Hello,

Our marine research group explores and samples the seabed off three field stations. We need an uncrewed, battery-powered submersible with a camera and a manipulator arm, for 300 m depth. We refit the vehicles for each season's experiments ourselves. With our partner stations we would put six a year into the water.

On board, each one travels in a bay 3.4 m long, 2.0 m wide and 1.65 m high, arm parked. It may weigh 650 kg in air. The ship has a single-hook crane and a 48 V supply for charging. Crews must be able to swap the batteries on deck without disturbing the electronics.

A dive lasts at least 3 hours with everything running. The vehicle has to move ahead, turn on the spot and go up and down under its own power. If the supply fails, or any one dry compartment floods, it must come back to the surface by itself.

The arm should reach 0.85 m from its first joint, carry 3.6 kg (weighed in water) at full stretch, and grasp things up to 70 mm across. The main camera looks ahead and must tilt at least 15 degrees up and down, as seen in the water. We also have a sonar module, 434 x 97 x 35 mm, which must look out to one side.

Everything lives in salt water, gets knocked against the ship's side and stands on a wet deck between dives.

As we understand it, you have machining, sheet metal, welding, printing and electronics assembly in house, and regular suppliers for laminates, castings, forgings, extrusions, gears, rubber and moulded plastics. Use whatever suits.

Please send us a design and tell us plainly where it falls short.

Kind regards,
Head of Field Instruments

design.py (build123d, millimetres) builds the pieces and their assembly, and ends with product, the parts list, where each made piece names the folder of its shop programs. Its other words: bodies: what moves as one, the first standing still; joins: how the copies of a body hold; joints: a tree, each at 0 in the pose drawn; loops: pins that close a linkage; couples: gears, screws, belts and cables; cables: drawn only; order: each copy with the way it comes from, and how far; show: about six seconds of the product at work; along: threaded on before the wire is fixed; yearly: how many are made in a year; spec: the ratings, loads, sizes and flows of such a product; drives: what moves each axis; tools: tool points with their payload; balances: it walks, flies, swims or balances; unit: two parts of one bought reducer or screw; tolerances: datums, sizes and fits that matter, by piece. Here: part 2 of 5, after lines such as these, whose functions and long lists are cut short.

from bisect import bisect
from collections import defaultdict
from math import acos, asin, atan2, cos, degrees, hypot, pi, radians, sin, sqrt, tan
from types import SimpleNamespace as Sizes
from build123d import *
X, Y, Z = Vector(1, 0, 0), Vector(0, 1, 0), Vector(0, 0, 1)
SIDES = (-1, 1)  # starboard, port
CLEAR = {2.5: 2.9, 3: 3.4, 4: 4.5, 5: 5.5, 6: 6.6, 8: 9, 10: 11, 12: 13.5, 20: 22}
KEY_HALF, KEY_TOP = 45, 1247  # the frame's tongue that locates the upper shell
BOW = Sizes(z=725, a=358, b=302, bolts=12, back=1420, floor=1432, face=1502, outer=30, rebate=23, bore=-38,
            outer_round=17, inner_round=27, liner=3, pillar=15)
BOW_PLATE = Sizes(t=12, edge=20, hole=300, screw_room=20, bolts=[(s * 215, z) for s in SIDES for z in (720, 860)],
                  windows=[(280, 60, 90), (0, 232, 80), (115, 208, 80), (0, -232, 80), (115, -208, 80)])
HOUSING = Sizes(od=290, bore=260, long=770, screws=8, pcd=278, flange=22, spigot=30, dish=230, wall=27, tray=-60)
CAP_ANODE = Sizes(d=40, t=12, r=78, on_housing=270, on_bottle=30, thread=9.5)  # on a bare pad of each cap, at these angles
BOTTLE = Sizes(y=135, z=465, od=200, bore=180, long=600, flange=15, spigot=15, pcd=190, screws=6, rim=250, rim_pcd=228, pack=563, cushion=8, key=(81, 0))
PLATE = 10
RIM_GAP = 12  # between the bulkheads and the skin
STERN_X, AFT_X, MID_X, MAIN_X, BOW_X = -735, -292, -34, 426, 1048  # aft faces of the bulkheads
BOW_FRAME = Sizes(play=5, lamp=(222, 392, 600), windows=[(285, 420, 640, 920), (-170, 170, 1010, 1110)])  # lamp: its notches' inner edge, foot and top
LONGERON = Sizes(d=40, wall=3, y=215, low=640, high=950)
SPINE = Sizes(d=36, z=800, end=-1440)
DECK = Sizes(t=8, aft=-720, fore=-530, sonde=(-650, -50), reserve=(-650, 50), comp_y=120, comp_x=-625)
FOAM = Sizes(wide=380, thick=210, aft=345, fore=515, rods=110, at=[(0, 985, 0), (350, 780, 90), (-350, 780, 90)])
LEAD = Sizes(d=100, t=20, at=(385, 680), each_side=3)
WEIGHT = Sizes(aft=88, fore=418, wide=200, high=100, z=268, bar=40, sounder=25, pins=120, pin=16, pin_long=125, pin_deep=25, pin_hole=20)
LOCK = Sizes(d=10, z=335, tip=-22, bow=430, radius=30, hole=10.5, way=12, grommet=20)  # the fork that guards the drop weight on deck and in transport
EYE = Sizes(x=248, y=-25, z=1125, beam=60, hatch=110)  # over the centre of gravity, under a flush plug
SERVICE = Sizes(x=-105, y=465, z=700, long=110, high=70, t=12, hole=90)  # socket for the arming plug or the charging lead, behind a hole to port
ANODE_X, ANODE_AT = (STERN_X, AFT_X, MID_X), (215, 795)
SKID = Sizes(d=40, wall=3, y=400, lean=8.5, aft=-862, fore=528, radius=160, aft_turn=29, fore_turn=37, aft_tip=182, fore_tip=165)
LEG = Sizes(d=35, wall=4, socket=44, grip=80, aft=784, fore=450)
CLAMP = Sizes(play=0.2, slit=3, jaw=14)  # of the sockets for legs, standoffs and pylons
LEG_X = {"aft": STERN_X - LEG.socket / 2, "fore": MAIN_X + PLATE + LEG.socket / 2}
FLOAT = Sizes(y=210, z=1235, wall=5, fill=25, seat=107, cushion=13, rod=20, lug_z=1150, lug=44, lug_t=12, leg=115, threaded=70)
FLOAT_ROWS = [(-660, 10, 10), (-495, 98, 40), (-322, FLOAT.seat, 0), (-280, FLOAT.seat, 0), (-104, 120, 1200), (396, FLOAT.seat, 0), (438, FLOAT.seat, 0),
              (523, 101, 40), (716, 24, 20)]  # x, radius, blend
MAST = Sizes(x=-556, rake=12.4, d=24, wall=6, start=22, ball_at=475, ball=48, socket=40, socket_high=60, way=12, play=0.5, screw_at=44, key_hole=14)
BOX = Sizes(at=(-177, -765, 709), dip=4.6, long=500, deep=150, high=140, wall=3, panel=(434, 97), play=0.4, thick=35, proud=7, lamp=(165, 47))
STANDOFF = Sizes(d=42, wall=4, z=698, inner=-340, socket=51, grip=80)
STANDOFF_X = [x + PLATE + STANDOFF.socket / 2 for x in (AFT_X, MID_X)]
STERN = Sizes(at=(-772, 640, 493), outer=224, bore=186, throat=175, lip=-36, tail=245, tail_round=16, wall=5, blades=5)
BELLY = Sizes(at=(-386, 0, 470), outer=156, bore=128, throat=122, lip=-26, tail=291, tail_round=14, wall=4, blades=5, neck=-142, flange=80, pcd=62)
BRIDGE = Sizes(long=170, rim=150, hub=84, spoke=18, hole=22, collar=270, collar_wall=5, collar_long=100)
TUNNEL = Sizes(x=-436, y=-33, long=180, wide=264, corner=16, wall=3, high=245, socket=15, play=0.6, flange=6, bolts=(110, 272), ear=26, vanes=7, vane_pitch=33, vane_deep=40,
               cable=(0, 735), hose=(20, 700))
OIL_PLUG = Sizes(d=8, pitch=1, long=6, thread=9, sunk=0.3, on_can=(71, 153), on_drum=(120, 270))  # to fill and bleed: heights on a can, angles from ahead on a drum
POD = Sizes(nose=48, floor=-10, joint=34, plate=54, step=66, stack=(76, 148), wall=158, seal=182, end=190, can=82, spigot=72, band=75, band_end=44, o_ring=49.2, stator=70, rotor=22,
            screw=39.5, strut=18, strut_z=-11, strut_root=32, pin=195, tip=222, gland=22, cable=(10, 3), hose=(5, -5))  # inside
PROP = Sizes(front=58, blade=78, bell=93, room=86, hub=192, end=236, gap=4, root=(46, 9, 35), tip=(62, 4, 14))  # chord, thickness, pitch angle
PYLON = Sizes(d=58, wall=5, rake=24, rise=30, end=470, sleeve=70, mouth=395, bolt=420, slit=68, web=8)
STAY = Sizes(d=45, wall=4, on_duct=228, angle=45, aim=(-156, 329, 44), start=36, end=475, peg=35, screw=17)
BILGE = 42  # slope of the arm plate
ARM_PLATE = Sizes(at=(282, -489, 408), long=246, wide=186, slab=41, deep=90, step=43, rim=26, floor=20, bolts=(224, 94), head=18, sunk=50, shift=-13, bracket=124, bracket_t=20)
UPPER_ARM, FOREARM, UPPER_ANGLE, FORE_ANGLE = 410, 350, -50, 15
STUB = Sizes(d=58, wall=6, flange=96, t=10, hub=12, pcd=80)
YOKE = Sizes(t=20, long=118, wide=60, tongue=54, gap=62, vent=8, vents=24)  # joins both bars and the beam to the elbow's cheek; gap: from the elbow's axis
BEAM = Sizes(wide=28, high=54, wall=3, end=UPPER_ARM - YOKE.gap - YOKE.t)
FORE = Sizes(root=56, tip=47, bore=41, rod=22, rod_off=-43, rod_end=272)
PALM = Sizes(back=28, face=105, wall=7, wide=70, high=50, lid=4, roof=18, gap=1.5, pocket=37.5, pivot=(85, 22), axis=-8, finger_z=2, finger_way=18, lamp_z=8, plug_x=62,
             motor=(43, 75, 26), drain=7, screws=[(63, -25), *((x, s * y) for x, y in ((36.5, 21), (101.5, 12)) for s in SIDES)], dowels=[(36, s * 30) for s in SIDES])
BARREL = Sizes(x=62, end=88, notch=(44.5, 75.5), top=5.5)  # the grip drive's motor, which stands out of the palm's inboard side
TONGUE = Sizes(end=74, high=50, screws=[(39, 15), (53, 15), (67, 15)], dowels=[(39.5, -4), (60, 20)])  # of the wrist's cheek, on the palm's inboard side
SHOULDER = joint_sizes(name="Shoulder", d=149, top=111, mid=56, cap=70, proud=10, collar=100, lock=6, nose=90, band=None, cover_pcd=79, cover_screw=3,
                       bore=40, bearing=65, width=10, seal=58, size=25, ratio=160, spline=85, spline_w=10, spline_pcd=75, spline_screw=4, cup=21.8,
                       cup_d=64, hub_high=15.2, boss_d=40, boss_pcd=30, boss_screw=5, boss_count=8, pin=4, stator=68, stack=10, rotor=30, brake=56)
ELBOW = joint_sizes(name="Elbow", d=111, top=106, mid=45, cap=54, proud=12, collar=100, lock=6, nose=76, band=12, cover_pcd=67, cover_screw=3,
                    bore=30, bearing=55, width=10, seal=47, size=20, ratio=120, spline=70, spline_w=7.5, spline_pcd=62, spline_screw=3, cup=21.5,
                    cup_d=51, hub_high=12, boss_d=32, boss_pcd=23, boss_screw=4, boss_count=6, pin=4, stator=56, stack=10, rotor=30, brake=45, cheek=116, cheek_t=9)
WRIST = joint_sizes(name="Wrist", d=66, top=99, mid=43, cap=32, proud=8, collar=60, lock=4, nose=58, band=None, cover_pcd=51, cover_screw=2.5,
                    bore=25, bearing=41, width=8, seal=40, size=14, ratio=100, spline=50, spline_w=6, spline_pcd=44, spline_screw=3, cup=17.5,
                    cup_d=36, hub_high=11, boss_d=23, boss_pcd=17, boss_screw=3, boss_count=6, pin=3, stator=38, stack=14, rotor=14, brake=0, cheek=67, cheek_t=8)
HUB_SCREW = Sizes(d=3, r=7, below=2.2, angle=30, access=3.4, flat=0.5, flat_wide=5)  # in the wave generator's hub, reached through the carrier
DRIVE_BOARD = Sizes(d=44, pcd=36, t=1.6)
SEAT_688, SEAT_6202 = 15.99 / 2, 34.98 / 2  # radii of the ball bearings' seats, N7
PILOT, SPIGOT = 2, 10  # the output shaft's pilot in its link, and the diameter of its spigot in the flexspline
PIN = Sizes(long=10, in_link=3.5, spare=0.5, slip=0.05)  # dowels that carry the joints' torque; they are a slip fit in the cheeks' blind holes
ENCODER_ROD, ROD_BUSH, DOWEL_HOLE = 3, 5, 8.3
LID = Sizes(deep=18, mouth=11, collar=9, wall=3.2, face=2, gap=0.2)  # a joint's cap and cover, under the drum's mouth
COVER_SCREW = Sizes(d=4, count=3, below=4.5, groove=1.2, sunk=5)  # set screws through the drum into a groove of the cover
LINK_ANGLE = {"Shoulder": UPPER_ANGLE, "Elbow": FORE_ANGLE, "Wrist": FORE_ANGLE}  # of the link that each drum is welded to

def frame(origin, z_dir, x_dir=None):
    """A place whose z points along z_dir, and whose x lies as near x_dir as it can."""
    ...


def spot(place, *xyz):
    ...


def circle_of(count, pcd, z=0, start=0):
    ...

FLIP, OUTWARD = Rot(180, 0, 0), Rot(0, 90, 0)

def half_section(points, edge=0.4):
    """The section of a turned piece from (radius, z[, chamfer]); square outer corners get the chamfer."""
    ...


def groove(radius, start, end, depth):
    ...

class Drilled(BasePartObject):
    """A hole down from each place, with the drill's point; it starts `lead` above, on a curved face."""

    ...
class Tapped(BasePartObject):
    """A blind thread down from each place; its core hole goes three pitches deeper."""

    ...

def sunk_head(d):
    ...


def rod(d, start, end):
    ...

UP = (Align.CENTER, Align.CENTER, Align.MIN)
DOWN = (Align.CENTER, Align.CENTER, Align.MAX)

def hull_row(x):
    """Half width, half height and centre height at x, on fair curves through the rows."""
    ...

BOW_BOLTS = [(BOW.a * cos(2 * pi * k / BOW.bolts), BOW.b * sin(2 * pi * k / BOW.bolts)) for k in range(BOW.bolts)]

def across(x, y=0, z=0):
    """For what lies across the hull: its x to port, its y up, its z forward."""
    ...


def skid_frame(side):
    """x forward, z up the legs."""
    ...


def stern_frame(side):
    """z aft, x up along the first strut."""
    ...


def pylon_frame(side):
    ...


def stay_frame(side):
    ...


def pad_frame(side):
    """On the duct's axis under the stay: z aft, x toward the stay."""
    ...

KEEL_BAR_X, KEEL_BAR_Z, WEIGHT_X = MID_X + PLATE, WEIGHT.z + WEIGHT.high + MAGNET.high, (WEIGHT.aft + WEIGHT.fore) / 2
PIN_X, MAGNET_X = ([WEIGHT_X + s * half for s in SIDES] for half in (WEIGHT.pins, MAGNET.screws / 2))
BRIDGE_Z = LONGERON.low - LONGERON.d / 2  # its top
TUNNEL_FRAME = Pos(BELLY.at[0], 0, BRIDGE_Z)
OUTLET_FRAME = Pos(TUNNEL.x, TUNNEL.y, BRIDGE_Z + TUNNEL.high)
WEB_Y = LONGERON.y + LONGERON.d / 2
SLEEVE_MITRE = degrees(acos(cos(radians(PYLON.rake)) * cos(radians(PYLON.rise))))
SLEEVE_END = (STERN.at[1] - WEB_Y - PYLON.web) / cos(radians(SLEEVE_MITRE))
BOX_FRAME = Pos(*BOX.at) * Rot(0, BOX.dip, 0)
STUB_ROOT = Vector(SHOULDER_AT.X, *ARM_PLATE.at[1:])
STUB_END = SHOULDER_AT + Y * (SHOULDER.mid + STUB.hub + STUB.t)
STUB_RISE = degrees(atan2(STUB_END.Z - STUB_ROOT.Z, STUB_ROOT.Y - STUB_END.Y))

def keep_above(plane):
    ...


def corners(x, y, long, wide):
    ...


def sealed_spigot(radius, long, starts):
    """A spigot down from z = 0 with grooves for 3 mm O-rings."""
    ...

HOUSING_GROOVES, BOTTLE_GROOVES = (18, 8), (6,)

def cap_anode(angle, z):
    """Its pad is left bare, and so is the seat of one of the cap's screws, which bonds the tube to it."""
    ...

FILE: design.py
def make_bottle_cap(rim):
    """The front cap's wide rim sits on two studs of the main bulkhead; the rear one has a dowel that keeps the pack from turning.
    The centre hole takes the relief valve or the connector."""
    with BuildPart() as p:
        revolve(half_section([(8, 0, 0), (75, 0), (75, -BOTTLE.spigot), *sealed_spigot(BOTTLE.bore / 2 + 0.5, BOTTLE.spigot, BOTTLE_GROOVES),
                              (rim / 2, 0), (rim / 2, BOTTLE.flange + 3), (8, BOTTLE.flange + 3, 0)]), Axis.Z)
        with Locations((0, 0, BOTTLE.flange + 3)):
            with PolarLocations(BOTTLE.pcd / 2 + 0.5, BOTTLE.screws):
                Hole(CLEAR[5] / 2)
            if rim > BOTTLE.od:
                with PolarLocations(BOTTLE.rim_pcd / 2, 2, 90):
                    Hole(CLEAR[10] / 2)
        with Locations(cap_anode(CAP_ANODE.on_bottle, BOTTLE.flange + 3)):
            Tapped(6, CAP_ANODE.thread)
        if rim == BOTTLE.od:
            with Locations(Pos(*BOTTLE.key, -BOTTLE.spigot) * FLIP):
                Drilled(8, 13)
    return p.part


# ---------------------------------------------------------------- frame
def rim_row(x):
    a, b, z = hull_row(x + PLATE / 2)
    return a - RIM_GAP, b - RIM_GAP, z


def leg_bolt(side, end):
    at = spot(skid_frame(side), LEG_X[end], 0, getattr(LEG, end) - LEG.grip / 2)
    return at.Y, at.Z


STANDOFF_BOLT = (STANDOFF.inner - STANDOFF.grip / 2, STANDOFF.z)
LONGERONS = [(s * LONGERON.y, z) for s in SIDES for z in (LONGERON.low, LONGERON.high)]
FOAM_RODS = [(y + s * FOAM.rods * cos(radians(turn)), z + s * FOAM.rods * sin(radians(turn))) for y, z, turn in FOAM.at for s in SIDES]
BOTTLES = [(s * BOTTLE.y, BOTTLE.z) for s in SIDES]
BOTTLE_STUDS = [(y, z + s * BOTTLE.rim_pcd / 2) for y, z in BOTTLES for s in SIDES]
SADDLE_R = FLOAT.seat + FLOAT.cushion


def cut_circles(d, places):
    for place in places:
        add(Face(Wire.make_circle(d / 2, Plane((*place, 0)))), mode=Mode.SUBTRACT)


def cut_windows(*windows):
    """Each (y0, y1, z0, z1), on both sides."""
    for y0, y1, z0, z1 in windows:
        for y in {(y0 + y1) / 2, -(y0 + y1) / 2}:
            face = Face.make_rect(y1 - y0, z1 - z0, Plane((y, (z0 + z1) / 2, 0)))
            add(face.fillet_2d(45, face.vertices()), mode=Mode.SUBTRACT)


def make_bulkhead(x):
    a, b, z = rim_row(x)
    with BuildPart() as p:
        with BuildSketch():
            with Locations((0, z)):
                Ellipse(a, b)
            if x == STERN_X:
                cut_windows((-150, 150, 860, 1020), (-150, 150, 560, 740))
                cut_circles(SPINE.d + 0.4, [(0, SPINE.z)])
                cut_circles(CLEAR[10], [leg_bolt(s, "aft") for s in SIDES])
            if x == AFT_X:
                with Locations((FLOAT.y, FLOAT.lug_z + FLOAT.lug_t)):
                    Rectangle(310, 160, align=(Align.CENTER, Align.MAX))
                cut_windows((-170, 170, 300, 1030), (275, 410, 760, 900))
                cut_circles(CLEAR[10], [LEAD.at])
            if x == MID_X:
                with Locations((0, KEY_TOP)):
                    Rectangle(2 * KEY_HALF, 40, align=(Align.CENTER, Align.MAX))
                cut_windows((-165, 165, 620, 1050), (275, 455, 760, 960), (280, 400, 530, 640))
                cut_circles(BOTTLE.od + 2 * PLATE, BOTTLES)
            if x == MAIN_X:
                cut_windows((285, 540, 705, 855), (150, 330, 1005, 1100))
                cut_circles(HOUSING.od + 2 * PLATE, [(0, BOW.z)])
                cut_circles(BOTTLE.od + 2, BOTTLES)
                cut_circles(60, [(s * 208, 795) for s in SIDES])
                cut_circles(CLEAR[12], FOAM_RODS)
                cut_circles(CLEAR[10], [leg_bolt(s, "fore") for s in SIDES])
                cut_circles(10, BOTTLE_STUDS)
            if x in (AFT_X, MID_X):
                cut_circles(CLEAR[10], [STANDOFF_BOLT])
            if x != STERN_X:
                cut_circles(2 * SADDLE_R + 20 * (x == MID_X), [(FLOAT.y, FLOAT.z)])
            if x in ANODE_X:
                cut_circles(CLEAR[10], [(s * ANODE_AT[0], ANODE_AT[1]) for s in SIDES])
            cut_circles(LONGERON.d + 0.4, LONGERONS)
        extrude(amount=PLATE)
    return p.part


def make_bow_frame():
    """Carries the bow plate, and the shells half way between the main bulkhead and the bow ring."""
    (a, b, z), (edge, foot, top) = rim_row(BOW_X), BOW_FRAME.lamp
    with BuildPart() as p:
        with BuildSketch():
            with Locations((0, z)):
                Ellipse(a, b)
            cut_windows(*BOW_FRAME.windows)
            with Locations([(s * (edge + a) / 2, (foot + top) / 2) for s in SIDES]):
                RectangleRounded(a - edge, top - foot, 5, mode=Mode.SUBTRACT)
            cut_circles(HOUSING.od + 2 * BOW_FRAME.play, [(0, BOW.z)])
            cut_circles(BOTTLE.od + BOW_FRAME.play, BOTTLES)
            cut_circles(LONGERON.d + 0.4, LONGERONS)
            cut_circles(CLEAR[12], BOW_PLATE.bolts + FOAM_RODS[:2])
            cut_circles(BOW_PLATE.screw_room, [(y, BOW.z + z) for y, z in BOW_BOLTS])
        extrude(amount=PLATE)
    return p.part


def make_tube(d, wall, long, bolt=None, notches=()):
    """Along z from 0. bolt: height of an M10 cross hole along x; notches: (y, z, diameter) of saddles cut along x."""
    with BuildPart() as p:
        with BuildSketch():
            Circle(d / 2)
            if wall:
                Circle(d / 2 - wall, mode=Mode.SUBTRACT)
        extrude(amount=long)
        for y, z, size in [*notches, *[(0, bolt, CLEAR[10])] * bool(bolt)]:
            add(rod(size, (-d, y, z), (d, y, z)), mode=Mode.SUBTRACT)
    return p.part


def make_box_tube(wide, high, wall, long, holes=()):
    """Along z from 0; holes: (z, diameter) along x."""
    with BuildPart() as p:
        with BuildSketch():
            RectangleRounded(wide, high, wall + 0.5)
            RectangleRounded(wide - 2 * wall, high - 2 * wall, 0.5, mode=Mode.SUBTRACT)
        extrude(amount=long)
        for z, d in holes:
            add(rod(d, (-wide, 0, z), (wide, 0, z)), mode=Mode.SUBTRACT)
    return p.part


def make_plate(long, wide, thick, holes=(), corner=3):
    """holes: (x, y, diameter) from the centre."""
    with BuildPart() as p:
        with BuildSketch():
            RectangleRounded(long, wide, corner)
            for x, y, d in holes:
                cut_circles(d, [(x, y)])
        extrude(amount=thick)
    return p.part


def make_leg(end):
    """Notched over the skid, whose axis lies on z = 0."""
    long = getattr(LEG, end)
    with BuildPart() as p:
        with BuildSketch(Plane.XY.offset(12)):
            Circle(LEG.d / 2)
            Circle(LEG.d / 2 - LEG.wall, mode=Mode.SUBTRACT)
        extrude(amount=long - 12)
        with Locations(OUTWARD):
            Cylinder(SKID.d / 2, 100, mode=Mode.SUBTRACT)
        with Locations(Pos(0, 0, long - LEG.grip / 2) * OUTWARD):
            Cylinder(CLEAR[10] / 2, 100, mode=Mode.SUBTRACT)
    return p.part


def skid_corners():
    aft, fore = radians(SKID.aft_turn), radians(SKID.fore_turn)
    return [Vector(SKID.aft - SKID.aft_tip * cos(aft), 0, SKID.aft_tip * sin(aft)), Vector(SKID.aft, 0, 0), Vector(SKID.fore, 0, 0),
            Vector(SKID.fore + SKID.fore_tip * cos(fore), 0, SKID.fore_tip * sin(fore))]


def bent(points, radius, d, wall=0):
    with BuildPart() as p:
        with BuildLine() as path:
            FilletPolyline(*points, radius=radius)
        with BuildSketch(Plane(points[0], z_dir=points[1] - points[0])):
            Circle(d / 2)
            if wall:
                Circle(d / 2 - wall, mode=Mode.SUBTRACT)
        sweep(path=path.wire())
    return p.part


def make_skid():
    return bent(skid_corners(), SKID.radius, SKID.d, SKID.wall)


SPINE_LONG = STERN_X + PLATE - SPINE.end
STAY_BLOCK_X = -1215


def make_spine():
    """z forward from the tail."""
    with BuildPart() as p:
        Cylinder(SPINE.d / 2, SPINE_LONG, align=UP)
        with Locations(FLIP):
            Tapped(10, 25)
        with Locations(Pos(0, 0, STAY_BLOCK_X - SPINE.end) * OUTWARD):
            Cylinder(CLEAR[10] / 2, 100, mode=Mode.SUBTRACT)
    return p.part


DECK_X = (DECK.aft + DECK.fore) / 2


def make_deck():
    holes = [(DECK.comp_x + dx, s * DECK.comp_y, CLEAR[8]) for s in SIDES for dx in (-60, 60)] + [(MAST.x, 0, 16), (DECK.reserve[0], 0, 10), (*DECK.sonde, CLEAR[8]), (*DECK.reserve, CLEAR[8])]
    return make_plate(DECK.fore - DECK.aft, 2 * WEB_Y, DECK.t, [(x - DECK_X, y, d) for x, y, d in holes])


WEB_X, WEB_Z = -600, (LONGERON.low + LONGERON.high) / 2


def make_pylon_web():
    at = spot(pylon_frame(1), 0, 0, SLEEVE_END)
    return make_plate(230, LONGERON.high - LONGERON.low + 20, PYLON.web, [(at.X - WEB_X, at.Z - WEB_Z, 50), (0, 75, 110)])


def make_pylon_sleeve():
    """Slit on both sides, so that the cross bolt clamps the pylon."""
    with BuildPart() as p:
        with BuildSketch(Plane.XY.offset(PYLON.mouth)):
            Circle(PYLON.sleeve / 2)
            Circle((PYLON.d + CLAMP.play) / 2, mode=Mode.SUBTRACT)
        extrude(amount=200)
        keep_above(Plane(Pos(0, 0, SLEEVE_END) * Rot(0, SLEEVE_MITRE, 0) * FLIP))
        add(rod(CLEAR[10], (0, -50, PYLON.bolt), (0, 50, PYLON.bolt)), mode=Mode.SUBTRACT)
        with BuildSketch(Plane.YZ):
            with Locations((0, PYLON.mouth)):
                SlotOverall(2 * PYLON.slit, CLAMP.slit, rotation=90)
        extrude(amount=PYLON.sleeve, both=True, mode=Mode.SUBTRACT)
    return p.part


TUNNEL_BOLTS = corners(0, 0, *TUNNEL.bolts)


def make_bridge():
    """Lies under the lower longerons; the belly thruster hangs from the hub of its four spokes."""
    with BuildPart() as p:
        with BuildSketch():
            RectangleRounded(BRIDGE.long, 2 * WEB_Y, 3)
            Circle(BRIDGE.rim)
            Circle(BELLY.bore, mode=Mode.SUBTRACT)
            Circle(BRIDGE.hub / 2)
            for turn in (45, 135):
                Rectangle(BELLY.bore + BRIDGE.rim, BRIDGE.spoke, rotation=turn)
            cut_circles(BRIDGE.hole, [(0, 0)])
            cut_circles(CLEAR[6], TUNNEL_BOLTS)
            with PolarLocations(BELLY.pcd / 2, 4, 45):
                Circle(CLEAR[8] / 2, mode=Mode.SUBTRACT)
        extrude(amount=DECK.t)
    return p.part


def outlet_section(grow):
    return RectangleRounded(TUNNEL.long + 2 * grow, TUNNEL.wide + 2 * grow, TUNNEL.corner + grow)


def make_tunnel():
    """Bolted on the bridge; leads from the duct's round to the outlet, which stands in its socket"""
    t, top = TUNNEL, Plane(TUNNEL_FRAME.inverse() * OUTLET_FRAME)
    with BuildPart() as p:
        with BuildSketch():
            Circle(BRIDGE.rim - t.flange)
            with Locations(TUNNEL_BOLTS):
                Circle(t.ear / 2)
                Circle(CLEAR[6] / 2, mode=Mode.SUBTRACT)
        extrude(amount=t.flange)
        with BuildSketch(top.offset(-t.flange)):
            outlet_section(t.wall + t.play)
        extrude(amount=t.flange + t.socket)
        for inset, mode in ((0, Mode.ADD), (t.wall, Mode.SUBTRACT)):
            size = 2 * (BELLY.bore + t.wall - inset)
            with BuildSketch():
                RectangleRounded(size, size, size / 2 - t.wall)
            with BuildSketch(top):
                outlet_section(-inset)
            loft(ruled=True, mode=mode)
        with BuildSketch(top):
            outlet_section(t.play)
        extrude(amount=t.socket, mode=Mode.SUBTRACT)
        for (y, z), (d, _), toward in ((t.cable, POD.cable, 1), (t.hose, POD.hose, -1)):
            add(rod(d + 1, (0, y, z - BRIDGE_Z), (toward * t.wide, y, z - BRIDGE_Z)), mode=Mode.SUBTRACT)
    return p.part


def make_outlet():
    """The tunnel's upper length. Its top and its vanes lie flush in the crown, and a key passes between them to the thruster's screws"""
    t, foot = TUNNEL, OUTLET_FRAME.position

    def hull(under):
        rows = [(x, *hull_row(x)) for x in (t.x - t.long, t.x, t.x + t.long)]
        return Solid.make_loft([Wire([Edge.make_ellipse(a, b, Plane(across(x - foot.X, -foot.Y, z - foot.Z - under)), -30, 210)]).close() for x, a, b, z in rows])
    skin, below_vanes = hull(0), hull(t.vane_deep)
    with BuildPart() as p:
        with GridLocations(0, t.vane_pitch, 1, t.vanes):
            Box(t.long - t.wall, t.wall, 2 * t.high, align=UP)
        add(below_vanes, mode=Mode.SUBTRACT)
        with BuildSketch():
            outlet_section(0)
            RectangleRounded(t.long - 2 * t.wall, t.wide - 2 * t.wall, t.corner - t.wall, mode=Mode.SUBTRACT)
        extrude(amount=2 * t.high)
        add(skin, mode=Mode.INTERSECT)
    return p.part


def make_square_bar(size, long, holes):
    """Along z from 0; holes: (z, diameter) along x."""
    with BuildPart() as p:
        Box(size, size, long, align=UP)
        for z, d in holes:
            add(rod(d, (-size, 0, z), (size, 0, z)), mode=Mode.SUBTRACT)
    return p.part


def make_socket(tube):
    """Welded on at its back and slit on one side; the cross screw draws its tapped jaw onto the tube."""
    with BuildPart() as p:
        with BuildSketch():
            with Locations((CLAMP.jaw / 2, 0)):
                Rectangle(tube.socket + CLAMP.jaw, tube.socket)
            Circle((tube.d + CLAMP.play) / 2, mode=Mode.SUBTRACT)
            Rectangle(CLAMP.slit, tube.socket, align=(Align.CENTER, Align.MIN), mode=Mode.SUBTRACT)
        extrude(amount=tube.grip)
        for d, end in ((CLEAR[10], -tube.socket), (10, tube.socket)):
            add(rod(d, (0, 0, tube.grip / 2), (end, 0, tube.grip / 2)), mode=Mode.SUBTRACT)
    return p.part


def make_lifting_beam():
    return make_square_bar(EYE.beam, MAIN_X - KEEL_BAR_X, [(EYE.x - KEEL_BAR_X, 24)])


def make_keel_bar():
    """x points up."""
    bar = make_square_bar(WEIGHT.bar, MAIN_X - KEEL_BAR_X, [(x - KEEL_BAR_X, CLEAR[8]) for x in (WEIGHT.sounder, *MAGNET_X, *PIN_X)])
    with BuildPart() as p:
        add(bar)
        with Locations([frame((-WEIGHT.bar / 2, 0, x - KEEL_BAR_X), -X) for x in PIN_X]):
            Drilled(WEIGHT.pin + 0.1, WEIGHT.pin_deep)
    return p.part


def make_drop_weight():
    """Jacked up the two pins until the magnet takes it by its bare, greased top. It falls only when a release coil is fired."""
    with BuildPart() as p:
        Box(WEIGHT.fore - WEIGHT.aft, WEIGHT.wide, WEIGHT.high, align=UP)
        with GridLocations(2 * WEIGHT.pins, 0, 2, 1):
            Cylinder(WEIGHT.pin_hole / 2, WEIGHT.high, align=UP, mode=Mode.SUBTRACT)
        with Locations([frame((s * WEIGHT.pins, WEIGHT.wide / 2, LOCK.z - WEIGHT.z), Y) for s in SIDES]):
            Drilled(LOCK.way, WEIGHT.wide / 2 - LOCK.tip + 3)
    return p.part


def make_guide_pin():
    """Hangs from z = 0 on a screw through the keel bar; the lock fork passes through it."""
    with BuildPart() as p:
        revolve(half_section([(0, -WEIGHT.pin_long), (WEIGHT.pin / 2, -WEIGHT.pin_long, 2), (WEIGHT.pin / 2, 0), (0, 0)]), Axis.Z)
        Tapped(8, 20)
        with Locations(Pos(0, 0, LOCK.z - KEEL_BAR_Z - WEIGHT.pin_deep) * Rot(90, 0, 0)):
            Cylinder(LOCK.hole / 2, 2 * WEIGHT.pin, mode=Mode.SUBTRACT)
    return p.part


LOCK_CORNERS = [Vector(s * WEIGHT.pins, y) for s, y in ((-1, LOCK.tip), (-1, LOCK.bow), (1, LOCK.bow), (1, LOCK.tip))]


def make_lock_fork():
    """Pushed in from port, through the weight and both pins, for transport and for tests of the release. It carries nothing while the magnet holds,
    and is pulled on deck before the lift"""
    return bent(LOCK_CORNERS, LOCK.radius, LOCK.d)


def make_service_plate():
    return make_plate(SERVICE.long, SERVICE.high, SERVICE.t, [(SERVICE.x - MID_X + SERVICE.long / 2, 0, 16)], 1)


BRACKET_LONG = MAIN_X - ARM_PLATE.at[0] + ARM_PLATE.long / 2 + 6
BRACKET_MID = MAIN_X - ARM_PLATE.at[0] - BRACKET_LONG / 2
ARM_BOLTS, ARM_DOWELS = corners(0, ARM_PLATE.shift, *ARM_PLATE.bolts), [(s * ARM_PLATE.bolts[0] / 2, ARM_PLATE.shift + s * 20) for s in SIDES]


def make_arm_bracket():
    holes = [(x - BRACKET_MID, y - ARM_PLATE.shift, d) for d, places in ((10, ARM_BOLTS), (DOWEL_HOLE, ARM_DOWELS)) for x, y in places]
    return make_plate(BRACKET_LONG, ARM_PLATE.bracket, ARM_PLATE.bracket_t, holes)


def make_gusset():
    with BuildPart() as p:
        with BuildSketch(Plane.XY.offset(-PLATE / 2)):
            Polygon((0, 0), (0, 80), (-15, 80), (-220, 10), (-220, 0), align=None)
        extrude(amount=PLATE)
    return p.part


# ---------------------------------------------------------------- float, mast, sonar
def float_body(wall=0):
    rows = [row[:2] for row in FLOAT_ROWS]
    with BuildSketch() as s:
        Polygon(*((x, -r) for x, r in rows), *rows[::-1], align=None)
        for x, r, size in FLOAT_ROWS:
            if size:
                fillet([s.vertices().sort_by_distance((x, side * r, 0))[0] for side in SIDES], size)
        if wall:
            offset(amount=-wall)
        split(bisect_by=Plane.XZ, keep=Keep.BOTTOM)
    return Solid.revolve(s.sketch.face(), 360, Axis.X)


def make_float():
    """A moulded shell, filled with foam through a hole below"""
    outside, inside = float_body(), float_body(FLOAT.wall)
    with BuildPart() as p:
        add(outside)
        add(inside, mode=Mode.SUBTRACT)
        with Locations((100, 0, 0)):
            Cylinder(FLOAT.fill / 2, 200, align=DOWN, mode=Mode.SUBTRACT)
    return p.part


HOOP_R = SADDLE_R + FLOAT.rod / 2 - 0.5


def make_hoop():
    """In the plane of a bulkhead, about the float's axis; its legs are threaded M20."""
    with BuildPart() as p:
        with BuildLine() as path:
            Line((HOOP_R, -FLOAT.leg), (HOOP_R, 0))
            CenterArc((0, 0), HOOP_R, 0, 180)
            Line((-HOOP_R, 0), (-HOOP_R, -FLOAT.leg))
        with BuildSketch(Plane((HOOP_R, -FLOAT.leg, 0), z_dir=Y)):
            Circle(FLOAT.rod / 2)
        sweep(path=path.wire())
    return p.part


def make_cushion(angle):
    """Rubber between the float and its hoop or saddle"""
    with BuildPart() as p:
        with BuildSketch(Plane.XZ):
            with Locations((FLOAT.seat + FLOAT.cushion / 2, 0)):
                Rectangle(FLOAT.cushion, PLATE)
        revolve(axis=Axis.Z, revolution_arc=angle)
    return p.part


def make_mast_socket():
    """A set screw holds the mast, so that it lifts out without twisting its cable"""
    with BuildPart() as p:
        with Locations((0, 0, MAST.socket_high)):
            Cylinder(MAST.socket / 2, 100, align=DOWN)
            Drilled(MAST.d + MAST.play, MAST.socket_high - MAST.start)
            Hole(MAST.way / 2)
        add(rod(8, (0, 0, MAST.screw_at), (0, MAST.socket, MAST.screw_at)), mode=Mode.SUBTRACT)
        keep_above(Plane(Rot(0, MAST.rake, 0)))
    return p.part


MAST_LONG = MAST.ball_at - MAST.start


def make_sonar_box():
    with BuildPart() as p:
        with BuildSketch(Plane.YZ):
            RectangleRounded(BOX.deep, BOX.high, 1)
            Rectangle(BOX.deep - 2 * BOX.wall, BOX.high - 2 * BOX.wall, mode=Mode.SUBTRACT)
        extrude(amount=BOX.long / 2 - BOX.wall, both=True)
        with BuildSketch(Plane.XZ):
            RectangleRounded(*(size + 2 * BOX.play for size in BOX.panel), 4 + BOX.play)
        extrude(amount=BOX.deep, mode=Mode.SUBTRACT)
        for x in STANDOFF_X:
            at = spot(BOX_FRAME.inverse(), x, BOX.at[1], STANDOFF.z)
            add(rod(22, at, at + Y * BOX.deep), mode=Mode.SUBTRACT)
    return p.part


def make_sonar_core():
    """Fills the box round the transducer and its cable. The transducer is bedded on it in polyurethane adhesive, which also fills the gap round its rim"""
    at = spot(BOX_FRAME.inverse(), STANDOFF_X[1], BOX.at[1], STANDOFF.z)
    with BuildPart() as p:
        Box(*(size - 2 * BOX.wall - 0.4 for size in (BOX.long, BOX.deep, BOX.high)))
        with Locations((0, -BOX.deep / 2 - BOX.proud, 0)):
            Box(BOX.panel[0] + 1, 2 * BOX.thick, BOX.panel[1] + 1, mode=Mode.SUBTRACT)
        add(rod(30, at - Y * BOX.deep, at + Y * BOX.deep), mode=Mode.SUBTRACT)
    return p.part


STANDOFF_LONG = STANDOFF.inner - BOX.at[1] - BOX.deep / 2


# ---------------------------------------------------------------- thrusters
def duct_body(t, wall=0):
    lip = (t.outer - t.bore) / 2
    with BuildSketch() as s:
        with BuildLine():
            inside = FilletPolyline((t.bore + wall, t.lip), (t.bore + wall, 10), (t.throat + wall, 55), (t.throat + wall, 110), (t.outer - 2 * t.tail_round + wall, t.tail), radius=80)
            ThreePointArc((t.outer - 2 * t.tail_round + wall, t.tail), (t.outer - t.tail_round, t.tail + t.tail_round - wall), (t.outer - wall, t.tail))
            Line((t.outer - wall, t.tail), (t.outer - wall, t.lip))
            ThreePointArc((t.outer - wall, t.lip), (t.outer - lip, t.lip - lip + wall), (t.bore + wall, t.lip))
        make_face()
    return Solid.revolve(Plane.XZ * s.sketch.face(), 360, Axis.Z)


def make_duct(t, side=0):
    """A moulded skin on a foam core; a screw in the inner wall holds each strut, reached through a plugged hole in the outer one."""
    outside, inside = duct_body(t), duct_body(t, t.wall)
    with BuildPart() as p:
        add(outside)
        add(inside, mode=Mode.SUBTRACT)
        for at in circle_of(3, 2 * t.outer, POD.strut_z):
            with Locations(at * OUTWARD):
                Drilled(14, t.wall + 3, lead=1)
                Drilled(CLEAR[6], t.outer - t.bore + 3)
        if side:
            with Locations([stern_frame(side).inverse() * at for at in pad_screws(side)]):
                Drilled(4, t.wall + 9)
    return p.part


def make_duct_core(t, side=0):
    """Poured round mandrels that keep the screws' ways open"""
    body = duct_body(t, t.wall + 0.2)
    with BuildPart() as p:
        add(body)
        with Locations([at * OUTWARD for at in circle_of(3, 2 * t.outer, POD.strut_z)]):
            Drilled(14, t.outer - t.bore)
        if side:
            with Locations([stern_frame(side).inverse() * at for at in pad_screws(side)]):
                Drilled(4.8, 27)
    return p.part


def pad_screws(side):
    return [pad_frame(side) * Rot(0, 0, s * 11) * Pos(STERN.outer + 5, 0, -14) * OUTWARD for s in SIDES]


def nose_points():
    """From the nose's widest line round its spigot into the oil room. The screws sit in a wider band, so that their holes clear the O-ring."""
    r, band = POD.spigot / 2 - 0.03, POD.band / 2 - 0.05
    return [(POD.nose - 3, POD.joint, 0), (band, POD.joint), (band, POD.band_end), (r, POD.band_end), *groove(r, POD.o_ring - 1.7, POD.o_ring + 1.7, 1.97), (r, POD.plate, 0.8),
            (28, POD.plate), (28, 47), (21, 47), (21, 14), (15, 14), (15, POD.floor)]


def nose_ball():
    with BuildPart() as p:
        revolve(half_section([(0, POD.floor), (0, -20), (40, -20, 0), (POD.nose, 0), *nose_points()]), Axis.Z)
        with BuildSketch(Plane.XZ):
            Circle(POD.nose)
            Rectangle(POD.nose, POD.nose, align=(Align.MIN, Align.MAX), mode=Mode.INTERSECT)
            Rectangle(15, -POD.floor, align=(Align.MIN, Align.MAX), mode=Mode.SUBTRACT)
        revolve(axis=Axis.Z)
    return p.part


def make_nose(belly):
    """The stern nose is a ball for the pylon to sit on; the belly one has a neck that bolts to the bridge."""
    ball = nose_ball()
    with BuildPart() as p:
        if belly:
            neck = [(POD.gland / 2, POD.floor, 0), (POD.gland / 2, BELLY.neck, 0), (BELLY.flange / 2, BELLY.neck), (BELLY.flange / 2, -50), (POD.nose, -28), (POD.nose, 0)]
            revolve(half_section(neck + nose_points()), Axis.Z)
            with Locations(Pos(0, 0, BELLY.neck) * FLIP), PolarLocations(BELLY.pcd / 2, 4, 45):
                Tapped(8, 16)
        else:
            add(ball)
            with Locations(Rot(0, 0, 90 - PYLON.rise) * Rot(0, 90 + PYLON.rake, 0) * Pos(0, 0, POD.nose)):
                Drilled(POD.gland, POD.nose + 1)
        with Locations([at * OUTWARD for at in circle_of(3, 2 * POD.nose, POD.strut_z)]):
            Drilled(POD.strut + 0.1, POD.nose - POD.strut_root, lead=2)
        with Locations([at * OUTWARD for at in circle_of(3, POD.band, POD.screw)]):
            Tapped(4, 9, lead=1)
    return p.part


def strut_long(t):
    return round(sqrt(t.bore ** 2 - (POD.strut / 2) ** 2) - POD.strut_root - 0.04, 1)


def make_strut(t):
    with BuildPart() as p:
        Cylinder(POD.strut / 2, strut_long(t), align=UP)
        with Locations((0, 0, strut_long(t))):
            Tapped(6, 14)
    return p.part


def can_plugs():
    """One at each end of the stator, on opposite sides, under the propeller's bell."""
    return [Rot(0, 0, turn) * Pos(POD.can / 2, 0, z) * OUTWARD for turn, z in zip((180, 0), OIL_PLUG.on_can)]


def make_can():
    """Motor housing"""
    r = POD.can / 2
    with BuildPart() as p:
        revolve(half_section([(POD.spigot / 2, POD.band_end + 3), (POD.band / 2, POD.band_end + 0.2), (POD.band / 2, POD.joint, 0.5), (r, POD.joint), (r, POD.end, 3), (13, POD.end), (13, POD.seal), (12, POD.seal, 0), (12, POD.seal - 2, 0), (SEAT_6202, POD.seal - 2),
                              (SEAT_6202, POD.wall), (33, POD.wall), (33, POD.stack[1]), (POD.stator / 2 + 0.02, POD.stack[1]), (POD.stator / 2 + 0.02, POD.step), (POD.spigot / 2, POD.step)], 0.3), Axis.Z)
        with Locations([at * OUTWARD for at in circle_of(3, POD.can, POD.screw)]):
            Drilled(CLEAR[4], 6, sink=sunk_head(4))
        with Locations(can_plugs()):
            Cylinder(OIL_PLUG.d / 2, r / 2, mode=Mode.SUBTRACT)
    return p.part


def make_bearing_plate():
    """Front bearing's seat, with ways for leads and oil"""
    r = POD.spigot / 2 - 0.02
    with BuildPart() as p:
        revolve(half_section([(14.5, POD.plate), (r, POD.plate), (r, POD.step), (SEAT_6202, POD.step), (SEAT_6202, POD.plate + 1), (14.5, POD.plate + 1, 0)], 0.3), Axis.Z)
        with PolarLocations(24, 3, 60):
            Cylinder(4.5, 200, mode=Mode.SUBTRACT)
    return p.part


def make_thruster_shaft():
    seat = POD.rotor / 2 - 0.02
    with BuildPart() as p:
        revolve(half_section([(0, POD.plate + 1), (7.5, POD.plate + 1), (7.5, POD.step), (9.5, POD.step), (9.5, POD.stack[0]), (seat, POD.stack[0]), (seat, POD.stack[1]), (12.5, POD.stack[1]),
                              (12.5, POD.stack[1] + 4), (9.5, POD.stack[1] + 4), (9.5, POD.wall), (7.5, POD.wall), (7.5, POD.tip, 1), (0, POD.tip)]), Axis.Z)
        with Locations((0, 0, POD.tip)):
            Tapped(6, 14)
        with Locations(Pos(0, 0, POD.pin) * OUTWARD):
            Cylinder(2.5, 30, mode=Mode.SUBTRACT)
    return p.part


def make_propeller(t, hand):
    """The hub is a bell over the motor can; a cross pin drives it both ways, so that its end screw takes no torque."""
    reach = sqrt((t.throat - PROP.gap) ** 2 - (PROP.tip[0] / 2) ** 2)
    with BuildPart() as blade:
        for r, (chord, thick, pitch) in ((PROP.room / 2 - 6, PROP.root), (reach, PROP.tip)):
            with BuildSketch(Plane((r, 0, PROP.blade), Y, X)):
                SlotOverall(chord, thick, rotation=hand * pitch)
        loft()
    with BuildPart() as p:
        with BuildSketch(Plane.XZ):
            with BuildLine():
                Polyline((16, PROP.end), (0, PROP.end), (0, PROP.front), (PROP.bell / 2, PROP.front), (PROP.bell / 2, PROP.hub))
                TangentArc((PROP.bell / 2, PROP.hub), (16, PROP.end), tangent=(0, 1))
            make_face()
        revolve(axis=Axis.Z)
        with PolarLocations(0, t.blades):
            add(blade.part)
        for d, top in ((PROP.room, PROP.hub), (15.3, POD.tip), (CLEAR[6], PROP.end)):
            Cylinder(d / 2, top, align=UP, mode=Mode.SUBTRACT)
        with Locations((0, 0, POD.tip + 6)):
            Cylinder(6.5, 20, align=UP, mode=Mode.SUBTRACT)
        with Locations((0, 0, PROP.hub)):
            Box(32, 5.3, 2 * (POD.pin - PROP.hub) + 6, mode=Mode.SUBTRACT)
    return p.part


PYLON_ROOT = round(sqrt(POD.nose ** 2 - (PYLON.d / 2 - PYLON.wall) ** 2) + 0.03, 1)
PEG = STAY.d - 2 * STAY.wall - 0.3

def make_stay_pad(side):
    """Joins the stay to the duct"""
    with BuildPart() as p:
        with BuildSketch(Plane(pad_frame(side) * Rot(0, 0, -15) * Rot(90, 0, 0))):
            with Locations((STERN.outer + 2.5, -14)):
                Rectangle(5, 60)
        revolve(axis=Axis(pad_frame(side).position, -X), revolution_arc=30)
        with Locations(stay_frame(side) * Pos(0, 0, -30)):
            Cylinder(STAY.d / 2 - 1, STAY.start + 30, align=UP)
            Cylinder(PEG / 2, STAY.start + 30 + STAY.peg, align=UP)
        with Locations(pad_frame(side)):
            Cylinder(STERN.outer, 200, mode=Mode.SUBTRACT)
        with Locations(pad_screws(side)):
            Cylinder(2.7, 20, mode=Mode.SUBTRACT)
            Cylinder(5.5, 10, align=UP, mode=Mode.SUBTRACT)
    return p.part


def stay_screw(side):
    """From above, through the stay into the block's peg."""
    return stay_frame(side) * frame((0, side * STAY.d / 2, STAY.end - STAY.screw), Y * side)


def make_stay_block():
    """Joins both stays to the spine"""
    with BuildPart() as p:
        with Locations((STAY_BLOCK_X, 0, SPINE.z + 27)):
            Box(64, 54, 142, align=DOWN)
        fillet(p.edges().filter_by(Axis.X), 10)
        for side in SIDES:
            with Locations(stay_frame(side) * Pos(0, 0, STAY.end)):
                Cylinder(STAY.d / 2 - 1, 50, align=UP)
                Cylinder(PEG / 2, STAY.peg, align=DOWN)
            with Locations(stay_screw(side)):
                Drilled(3.8, 27)
        add(rod(SPINE.d + 0.3, (STAY_BLOCK_X - 50, 0, SPINE.z), (STAY_BLOCK_X + 50, 0, SPINE.z)), mode=Mode.SUBTRACT)
        add(rod(CLEAR[10], (STAY_BLOCK_X, -50, SPINE.z), (STAY_BLOCK_X, 50, SPINE.z)), mode=Mode.SUBTRACT)
    return p.part


STAY_LONG = STAY.end - STAY.start


def make_stay():
    with BuildPart() as p:
        with BuildSketch():
            Circle(STAY.d / 2)
            Circle(STAY.d / 2 - STAY.wall, mode=Mode.SUBTRACT)
        extrude(amount=STAY_LONG)
        with Locations(Pos(0, 0, STAY_LONG - STAY.screw) * Rot(90, 0, 0)):
            Cylinder(2.5, 2 * STAY.d, mode=Mode.SUBTRACT)
    return p.part


# ---------------------------------------------------------------- arm
def make_arm_plate():
    """A slab with its face on z = 0; its foot reaches through the shell to the bracket. Its screws go in from outside, under flush plugs"""
    a = ARM_PLATE
    with BuildPart() as p:
        Box(a.long, a.wide, a.slab, align=DOWN)
        with Locations((0, -a.step / 2)):
            Box(a.long, a.wide - a.step, a.deep, align=DOWN)
        with BuildSketch(Plane.XY.offset(-a.deep)):
            with Locations((0, -a.step / 2)):
                RectangleRounded(a.long - 2 * a.rim, a.wide - a.step - a.rim, 14)
        extrude(amount=a.deep - a.floor, mode=Mode.SUBTRACT)
        with Locations(ARM_BOLTS):
            CounterBoreHole(CLEAR[10] / 2, a.head / 2, a.sunk)
        with Locations([Pos(x, y, -a.deep) * FLIP for x, y in ARM_DOWELS]):
            Drilled(8, 16)
    return p.part


STUB_LONG = (STUB_END - STUB_ROOT).length


def make_stub():
    """Mitred to the plate and to the flange; x points up."""
    with BuildPart() as p:
        with BuildSketch(Plane.XY.offset(-60)):
            Circle(STUB.d / 2)
            Circle(STUB.d / 2 - STUB.wall, mode=Mode.SUBTRACT)
        extrude(amount=STUB_LONG + 80)
        keep_above(Plane(Rot(0, BILGE - 90 - STUB_RISE, 0)))
        keep_above(Plane(Pos(0, 0, STUB_LONG) * Rot(0, -STUB_RISE, 0) * FLIP))
    return p.part


def make_stub_flange():
    with BuildPart() as p:
        revolve(half_section([(0, -STUB.t), (STUB.flange / 2, -STUB.t), (STUB.flange / 2, 0), (21.95, 0), (21.95, 1), (0, 1)]), Axis.Z)
        with PolarLocations(STUB.pcd / 2, 6):
            Cylinder(CLEAR[6] / 2, 50, mode=Mode.SUBTRACT)
    return p.part


def link_screws(j, z):
    """They hold a link on a joint's output shaft, with their heads at z."""
    return [at * FLIP for at in circle_of(j.boss_count, j.boss_pcd, z, 180 / j.boss_count)]


def link_pins(j, z):
    """Dowels between an output shaft and its link, under every second screw of the flexspline."""
    return circle_of(j.boss_count // 2, j.boss_pcd, z)


def boss_pins(j, z):
    """Dowels between an output shaft and its flexspline, over every second screw of the link."""
    return circle_of(j.boss_count // 2, j.boss_pcd, z, 180 / j.boss_count)


def spline_pins(j, z):
    return circle_of(2, j.spline_pcd, z, 30)


def make_shoulder_hub():
    """Between the shoulder's output shaft and the stub's flange"""
    j, back = SHOULDER, -STUB.hub
    with BuildPart() as p:
        revolve(half_section([(0, back + 6.5), (22, back + 6.5), (22, back), (STUB.flange / 2, back), (STUB.flange / 2, 0), (j.land / 2 + 0.02, 0), (j.land / 2 + 0.02, -PILOT), (0, -PILOT)]), Axis.Z)
        with Locations(link_screws(j, 0)):
            Cylinder(CLEAR[j.boss_screw] / 2, 50, mode=Mode.SUBTRACT)
        with Locations(link_pins(j, 0)):
            Cylinder(j.pin / 2, 50, mode=Mode.SUBTRACT)
        with PolarLocations(STUB.pcd / 2, 6):
            Cylinder(3, 50, mode=Mode.SUBTRACT)
    return p.part


def on_drum(j, angles, z):
    """Places on a drum's side, at angles from straight ahead."""
    return [Rot(0, 0, angle - LINK_ANGLE[j.name]) * Pos(j.d / 2, 0, z) * OUTWARD for angle in angles]


def drum_plugs(j):
    return on_drum(j, OIL_PLUG.on_drum, j.stack_at)


def cover_screws(j):
    """Where each goes into the drum, and how far down its thread starts."""
    return on_drum(j, range(0, 360, 360 // COVER_SCREW.count), j.mouth - COVER_SCREW.below), (j.d - j.collar) / 2 + COVER_SCREW.groove - j.lock


def make_drum(j, stock=0):
    """Joint housing: O-ring and bearing at the front, the reducer's register in the middle, the bores for cap and cover at the mouth.
    All four bores keep `stock` until its link is welded on, and are finished then."""
    r, register, floor = j.d / 2, j.seat + j.spline_w + 3, j.mouth - LID.deep
    spline, bearing, room, collar = (d / 2 - stock for d in (j.spline, j.bearing, j.room, j.collar))
    outside = [(j.nose / 2, j.front), (j.nose / 2, j.band), (r, j.band)] if j.band else [(r, j.front)]
    (locks, sunk), wall = cover_screws(j), r - j.room / 2 + 2.5
    with BuildPart() as p:
        revolve(half_section([
            (j.bearing / 2 + 2.1, j.front, 0), *outside, (r, j.mouth), (collar, j.mouth, 0.4 + stock), (collar, j.mouth - LID.mouth),
            (room, j.mouth - LID.mouth, 0.8 + stock), (room, floor), (j.room / 2 - 1.5, floor, 0.2), (j.room / 2 - 1.5, register), (spline, register, 0.4 + stock), (spline, j.seat),
            (j.cup_d / 2 + 1, j.seat), (j.cup_d / 2 + 1, j.boss + 1), (j.bearing / 2 - 2.5, j.boss + 1), (j.bearing / 2 - 2.5, j.disc), (bearing, j.disc),
            (bearing, j.front + 1.2, 0.2 + stock), (j.bearing / 2 + 2.1, j.front + 1.2)]), Axis.Z)
        with Locations(drum_plugs(j)):
            Cylinder(OIL_PLUG.d / 2, 2 * OIL_PLUG.thread, mode=Mode.SUBTRACT)
            Cylinder((OIL_PLUG.d - OIL_PLUG.pitch) / 2, 2 * wall, mode=Mode.SUBTRACT)
        with Locations(locks):
            Cylinder(COVER_SCREW.d / 2, 2 * wall, mode=Mode.SUBTRACT)
            if sunk > 1:
                Cylinder(COVER_SCREW.sunk / 2, 2 * sunk, mode=Mode.SUBTRACT)
        with Locations(Pos(0, 0, j.front) * FLIP), PolarLocations(j.cover_pcd / 2, 6, 30):
            Tapped(j.cover_screw, 8)
        with Locations((0, 0, j.seat)), PolarLocations(j.spline_pcd / 2, 6):
            Tapped(j.spline_screw, 11)
        with Locations(spline_pins(j, j.seat)):
            Drilled(j.pin, PIN.long / 2 + PIN.spare)
    return p.part


def make_seal_cover(j):
    with BuildPart() as p:
        revolve(half_section([(j.seal / 2, 0.5), (j.nose / 2, 0.5), (j.nose / 2, j.front), (j.bearing / 2 + 0.02, j.front, 0.2), (j.bearing / 2 + 0.02, 8.5),
                              (j.seal / 2 - 2, 8.5, 0), (j.seal / 2 - 2, 7.5, 0), (j.seal / 2, 7.5)], 0.3), Axis.Z)
        with Locations(Pos(0, 0, 0.5) * FLIP), PolarLocations(j.cover_pcd / 2, 6, 30):
            Drilled(CLEAR[j.cover_screw], 10, sink=sunk_head(j.cover_screw))
    return p.part


def make_output_shaft(j):
    """The flexspline's screws and dowels come from the oil side and the link's from the sea, into blind holes that do not meet."""
    top, spigot = j.boss + 3, SPIGOT / 2 - 0.01
    with BuildPart() as p:
        revolve(half_section([(0, -PILOT), (j.land / 2, -PILOT, 0.8), (j.land / 2, 8.5), (j.bore / 2, 8.5), (j.bore / 2, j.disc), (spigot, j.disc), (spigot, top), (0, top)]), Axis.Z)
        with Locations((0, 0, top)):
            Drilled(ENCODER_ROD + 0.05, top - j.disc + 8)
        with Locations((0, 0, j.disc)), PolarLocations(j.boss_pcd / 2, j.boss_count):
            Tapped(j.boss_screw, 7)
        with Locations(boss_pins(j, j.disc)):
            Drilled(j.pin, PIN.long - top + j.disc + PIN.spare)
        with Locations(link_screws(j, -PILOT)):
            Tapped(j.boss_screw, 9)
        with Locations([at * FLIP for at in link_pins(j, -PILOT)]):
            Drilled(j.pin, PIN.long - PIN.in_link + PIN.spare)
    return p.part


def boss_holes(j):
    return [(j.boss_count, j.boss_pcd, CLEAR[j.boss_screw], 0), (j.boss_count // 2, j.boss_pcd, j.pin, 180 / j.boss_count)]


def make_clamp_disc(j):
    bore, thick = SPIGOT / 2 + 0.1, j.boss - j.disc
    return make_round([(bore, 0), (j.land / 2, 0), (j.land / 2, thick), (bore, thick)], holes=boss_holes(j))


def rod_long(j):
    """The encoder rod brings the output's angle through the motor shaft, where a bush guides it, to the board."""
    return j.deck + 2 - (j.disc - 8)


def hub_screw(top):
    """The set screw of a wave generator whose hub ends at z = top."""
    return Rot(0, 0, HUB_SCREW.angle) * Pos(HUB_SCREW.r, 0, top - HUB_SCREW.below) * OUTWARD


def make_carrier(j):
    """Clamps the circular spline and holds the front bearing and the stator."""
    r, foot, wall = j.spline / 2 - 0.02, j.seat + j.spline_w, j.hub + 0.5
    with BuildPart() as p:
        revolve(half_section([(j.cup_d / 2, foot), (r, foot), (r, j.plate), (j.stator / 2 + 0.02, j.plate), (j.stator / 2 + 0.02, j.stack_at), (j.stator / 2 - 0.8, j.stack_at), (j.stator / 2 - 0.8, wall + 6),
                              (SEAT_688, wall + 6), (SEAT_688, wall + 1), (6.8, wall + 1, 0), (6.8, wall, 0), (j.cup_d / 2, wall)], 0.3), Axis.Z)
        with Locations(hub_screw(j.hub)):
            Cylinder(HUB_SCREW.access / 2, r, align=UP, mode=Mode.SUBTRACT)
        with PolarLocations(j.spline_pcd / 2, 6):
            Cylinder(CLEAR[j.spline_screw] / 2, 300, mode=Mode.SUBTRACT)
    return p.part


def make_end_plate(j):
    """Holds the rear bearing, the brake and the board; z = 0 lies on the carrier."""
    r, spigot = j.spline / 2 - 0.02, j.stator / 2
    with BuildPart() as p:
        revolve(half_section([(SEAT_688, -3), (10, -3), (10, -0.8), (spigot, -0.8, 0.2), (spigot, 0), (r, 0), (r, 4), (6.8, 4), (6.8, 2), (SEAT_688, 2)], 0.3), Axis.Z)
        with PolarLocations(j.spline_pcd / 2, 6):
            Cylinder(CLEAR[j.spline_screw] / 2, 20, mode=Mode.SUBTRACT)
        with PolarLocations(DRIVE_BOARD.pcd / 2, 3, 90):
            Cylinder(1.25, 20, mode=Mode.SUBTRACT)
        with Locations(j.leads, j.halls):
            Cylinder(2, 20, mode=Mode.SUBTRACT)
    return p.part


def make_motor_shaft(j):
    """Hollow, drilled from both ends; z = 0 at the top of the wave generator's hub, whose set screw bears on the flat."""
    stack, rear, seat = j.stack_at - j.hub, j.plate - 3 - j.hub, j.rotor / 2 - 0.02
    with BuildPart() as p:
        revolve(half_section([(2, -10, 0), (4, -10), (4, 6.5), (5.2, 6.5), (5.2, stack - 2), (seat + 1.5, stack - 2), (seat + 1.5, stack), (seat, stack), (seat, stack + j.stack),
                              (5.2, stack + j.stack), (5.2, rear), (4, rear), (4, j.deck - j.hub), (2, j.deck - j.hub, 0)], 0.3), Axis.Z)
        with Locations((4, 0, -HUB_SCREW.below)):
            Box(2 * HUB_SCREW.flat, 8, HUB_SCREW.flat_wide, mode=Mode.SUBTRACT)
    return p.part


def make_cover(j):
    """Keeps the cap on its seat; z = 0 at the drum's mouth. The drum's set screws stand in its groove, against the inner flank"""
    collar, inner, rim, top = j.collar / 2 - 0.05, j.room / 2 - 1.5, j.d / 2 - 0.2, j.top - j.mouth
    flank = -COVER_SCREW.below - COVER_SCREW.d / 2
    with BuildPart() as p:
        revolve(half_section([(j.cap / 2 + 0.1, top - LID.face), (inner, top - LID.face), (inner, -LID.collar, 0), (collar, -LID.collar, 0.5),
                              *groove(collar, flank, flank + COVER_SCREW.d + 0.5, COVER_SCREW.groove - 0.05), (collar, LID.gap),
                              (rim, LID.gap), (rim, top), (j.cap / 2 + 0.1, top)], 0.3), Axis.Z)
    return p.part


def make_cap(j):
    """Closes the drum, whose mouth is z = 0. It is pushed straight in with its lead plugged and its connector facing the hose."""
    r, inner, face, top = j.room / 2 - 0.04, j.room / 2 - LID.wall, j.top - j.mouth - LID.face - LID.gap, j.top - j.mouth + j.proud
    with BuildPart() as p:
        revolve(half_section([(inner, -LID.deep), (r, -LID.deep), *groove(r, -16, -14, 1.16), (r, -LID.collar), (inner + 1.5, -LID.collar), (inner + 1.5, face), (j.cap / 2, face),
                              (j.cap / 2, top), (5, top, 0), (5, top - 3, 0), (j.cap / 2 - 3, top - 3), (j.cap / 2 - 3, face - 2), (inner, face - 2)], 0.3), Axis.Z)
    return p.part


def slip_hole(d):
    return round(d + PIN.slip, 2)


def drill_for_shaft(j, place):
    """A link's holes for the screws and dowels of an output shaft."""
    with Locations([place * at for at in link_screws(j, -j.cheek_t)]):
        Drilled(CLEAR[j.boss_screw], j.cheek_t, sink=sunk_head(j.boss_screw))
    with Locations([place * at for at in link_pins(j, -PILOT)]):
        Drilled(slip_hole(j.pin), PIN.in_link + PIN.spare)


def cheek_seats(j):
    """(radius, floor) of the cup over the seal cover, and of the output shaft's pilot."""
    return (j.nose / 2 + 0.7, 0), (j.land / 2 + 0.02, -PILOT)


def cut_cheek_seats(j):
    for radius, floor in cheek_seats(j):
        with Locations((0, 0, floor)):
            Cylinder(radius, j.band or j.mid, align=UP, mode=Mode.SUBTRACT)


ELBOW_RIM = ELBOW.band - 1


def elbow_cheek_outline():
    with BuildSketch(Plane.XY.offset(-ELBOW.cheek_t)) as s:
        Circle(ELBOW.cheek / 2)
        Rectangle(YOKE.gap, YOKE.tongue, align=(Align.MAX, Align.CENTER))
    return s.sketch.face()


def make_elbow_cheek():
    """The driven end of the drum: a cup over the seal cover, with a tongue that is welded all round to the yoke. x runs along the upper arm."""
    j, outline = ELBOW, elbow_cheek_outline()
    with BuildPart() as p:
        extrude(outline, j.cheek_t + ELBOW_RIM, dir=Z)
        cut_cheek_seats(j)
        drill_for_shaft(j, Rot(0, 0, FORE_ANGLE - UPPER_ANGLE))
    return p.part


def make_yoke():
    """x points outboard, where it is round like the bar; bars and beam flood through its vents"""
    with BuildPart() as p:
        with BuildSketch() as s:
            Rectangle(YOKE.long, YOKE.wide)
            fillet(s.vertices().group_by(Axis.X)[-1], YOKE.wide / 2 - 2)
            fillet(s.vertices().group_by(Axis.X)[0], 3)
            with GridLocations(YOKE.vents, 0, 3, 1):
                Circle(YOKE.vent / 2, mode=Mode.SUBTRACT)
        extrude(amount=YOKE.t)
    return p.part


TONGUE_Z = WRIST.mid - PALM.wide / 2


def wrist_cheek_outline():
    with BuildSketch(Plane.XY.offset(-WRIST.cheek_t)) as s:
        Circle(WRIST.cheek / 2)
        RectangleRounded(TONGUE.end, TONGUE.high, 4, align=(Align.MIN, Align.CENTER))
        with Locations((BARREL.notch[0], BARREL.top)):
            RectangleRounded(TONGUE.end, TONGUE.high, 4, align=(Align.MIN, Align.MAX), mode=Mode.SUBTRACT)
    return s.sketch.face()


def make_wrist_cheek():
    """A cup over the seal cover, with a tongue along x that is screwed and dowelled to the palm"""
    j, outline = WRIST, wrist_cheek_outline()
    with BuildPart() as p:
        extrude(outline, j.cheek_t + TONGUE_Z, dir=Z)
        cut_cheek_seats(j)
        drill_for_shaft(j, Rot(0, 0, FORE_ANGLE))
        with Locations([(x, y, TONGUE_Z) for x, y in TONGUE.screws]):
            Hole(CLEAR[5] / 2)
        with Locations([(x, y, TONGUE_Z) for x, y in TONGUE.dowels]):
            Drilled(slip_hole(4), PIN.long / 2 + PIN.spare)
    return p.part


def make_drive_board():
    with BuildPart() as p:
        with BuildSketch():
            Circle(DRIVE_BOARD.d / 2)
            with PolarLocations(DRIVE_BOARD.pcd / 2, 3, 90):
                Circle(1.35, mode=Mode.SUBTRACT)
        extrude(amount=DRIVE_BOARD.t)
    return p.part


def link_outline(sizes, long, first, last=0):
    """A tapered tube that reaches round the drum at z = 0, and round the one at z = long if there is one."""
    start, end = (drum and round(sqrt(drum ** 2 - d ** 2) / 2) + 1 for drum, d in ((first, sizes.root), (last, sizes.tip)))
    return [(sizes.bore / 2, start), (sizes.root / 2, start), (sizes.tip / 2, long - end), (sizes.bore / 2, long - end)]


def make_link(sizes, long, *drums):
    with BuildPart() as p:
        revolve(half_section(link_outline(sizes, long, *drums), 0), Axis.Z)
        for z, d in zip((0, long), drums):
            with Locations(Pos(0, 0, z) * OUTWARD):
                Cylinder(d / 2, 100, mode=Mode.SUBTRACT)
    return p.part


BEAM_START, ROD_START = 70, 16


def make_beam():
    return make_box_tube(BEAM.wide, BEAM.high, BEAM.wall, BEAM.end - BEAM_START, [(-BEAM_START, SHOULDER.d)])


def make_side_rod():
    """Stiffener and guard under the forearm."""
    return make_tube(FORE.rod, 0, FORE.rod_end - ROD_START, notches=[(FORE.rod_off, -ROD_START, ELBOW.d)])


PALM_FLOOR = PALM.lid - PALM.high / 2
PIVOTS = [(PALM.pivot[0], s * PALM.pivot[1]) for s in SIDES]


PALM_COPE, PALM_FRONT = WRIST.d + 2 * PALM.gap, PALM.face - PALM.wall


def palm_pocket():
    with BuildSketch() as s:
        with Locations((PALM_FRONT, 0)):
            Rectangle(PALM_FRONT - PALM.pocket, PALM.motor[2] + 3, align=(Align.MAX, Align.CENTER))
            Rectangle(24, 64, align=(Align.MAX, Align.CENTER))
        fillet(s.vertices(), 4.2)
    return s.sketch.face()


def palm_notch():
    """In the inboard wall, for the grip drive's motor."""
    aft, fore = BARREL.notch
    with BuildSketch() as s:
        with Locations((aft, 0)):
            RectangleRounded(fore - aft, PALM.wide / 2 + 10, 4.2, align=(Align.MIN, Align.MIN))
    return s.sketch.face()
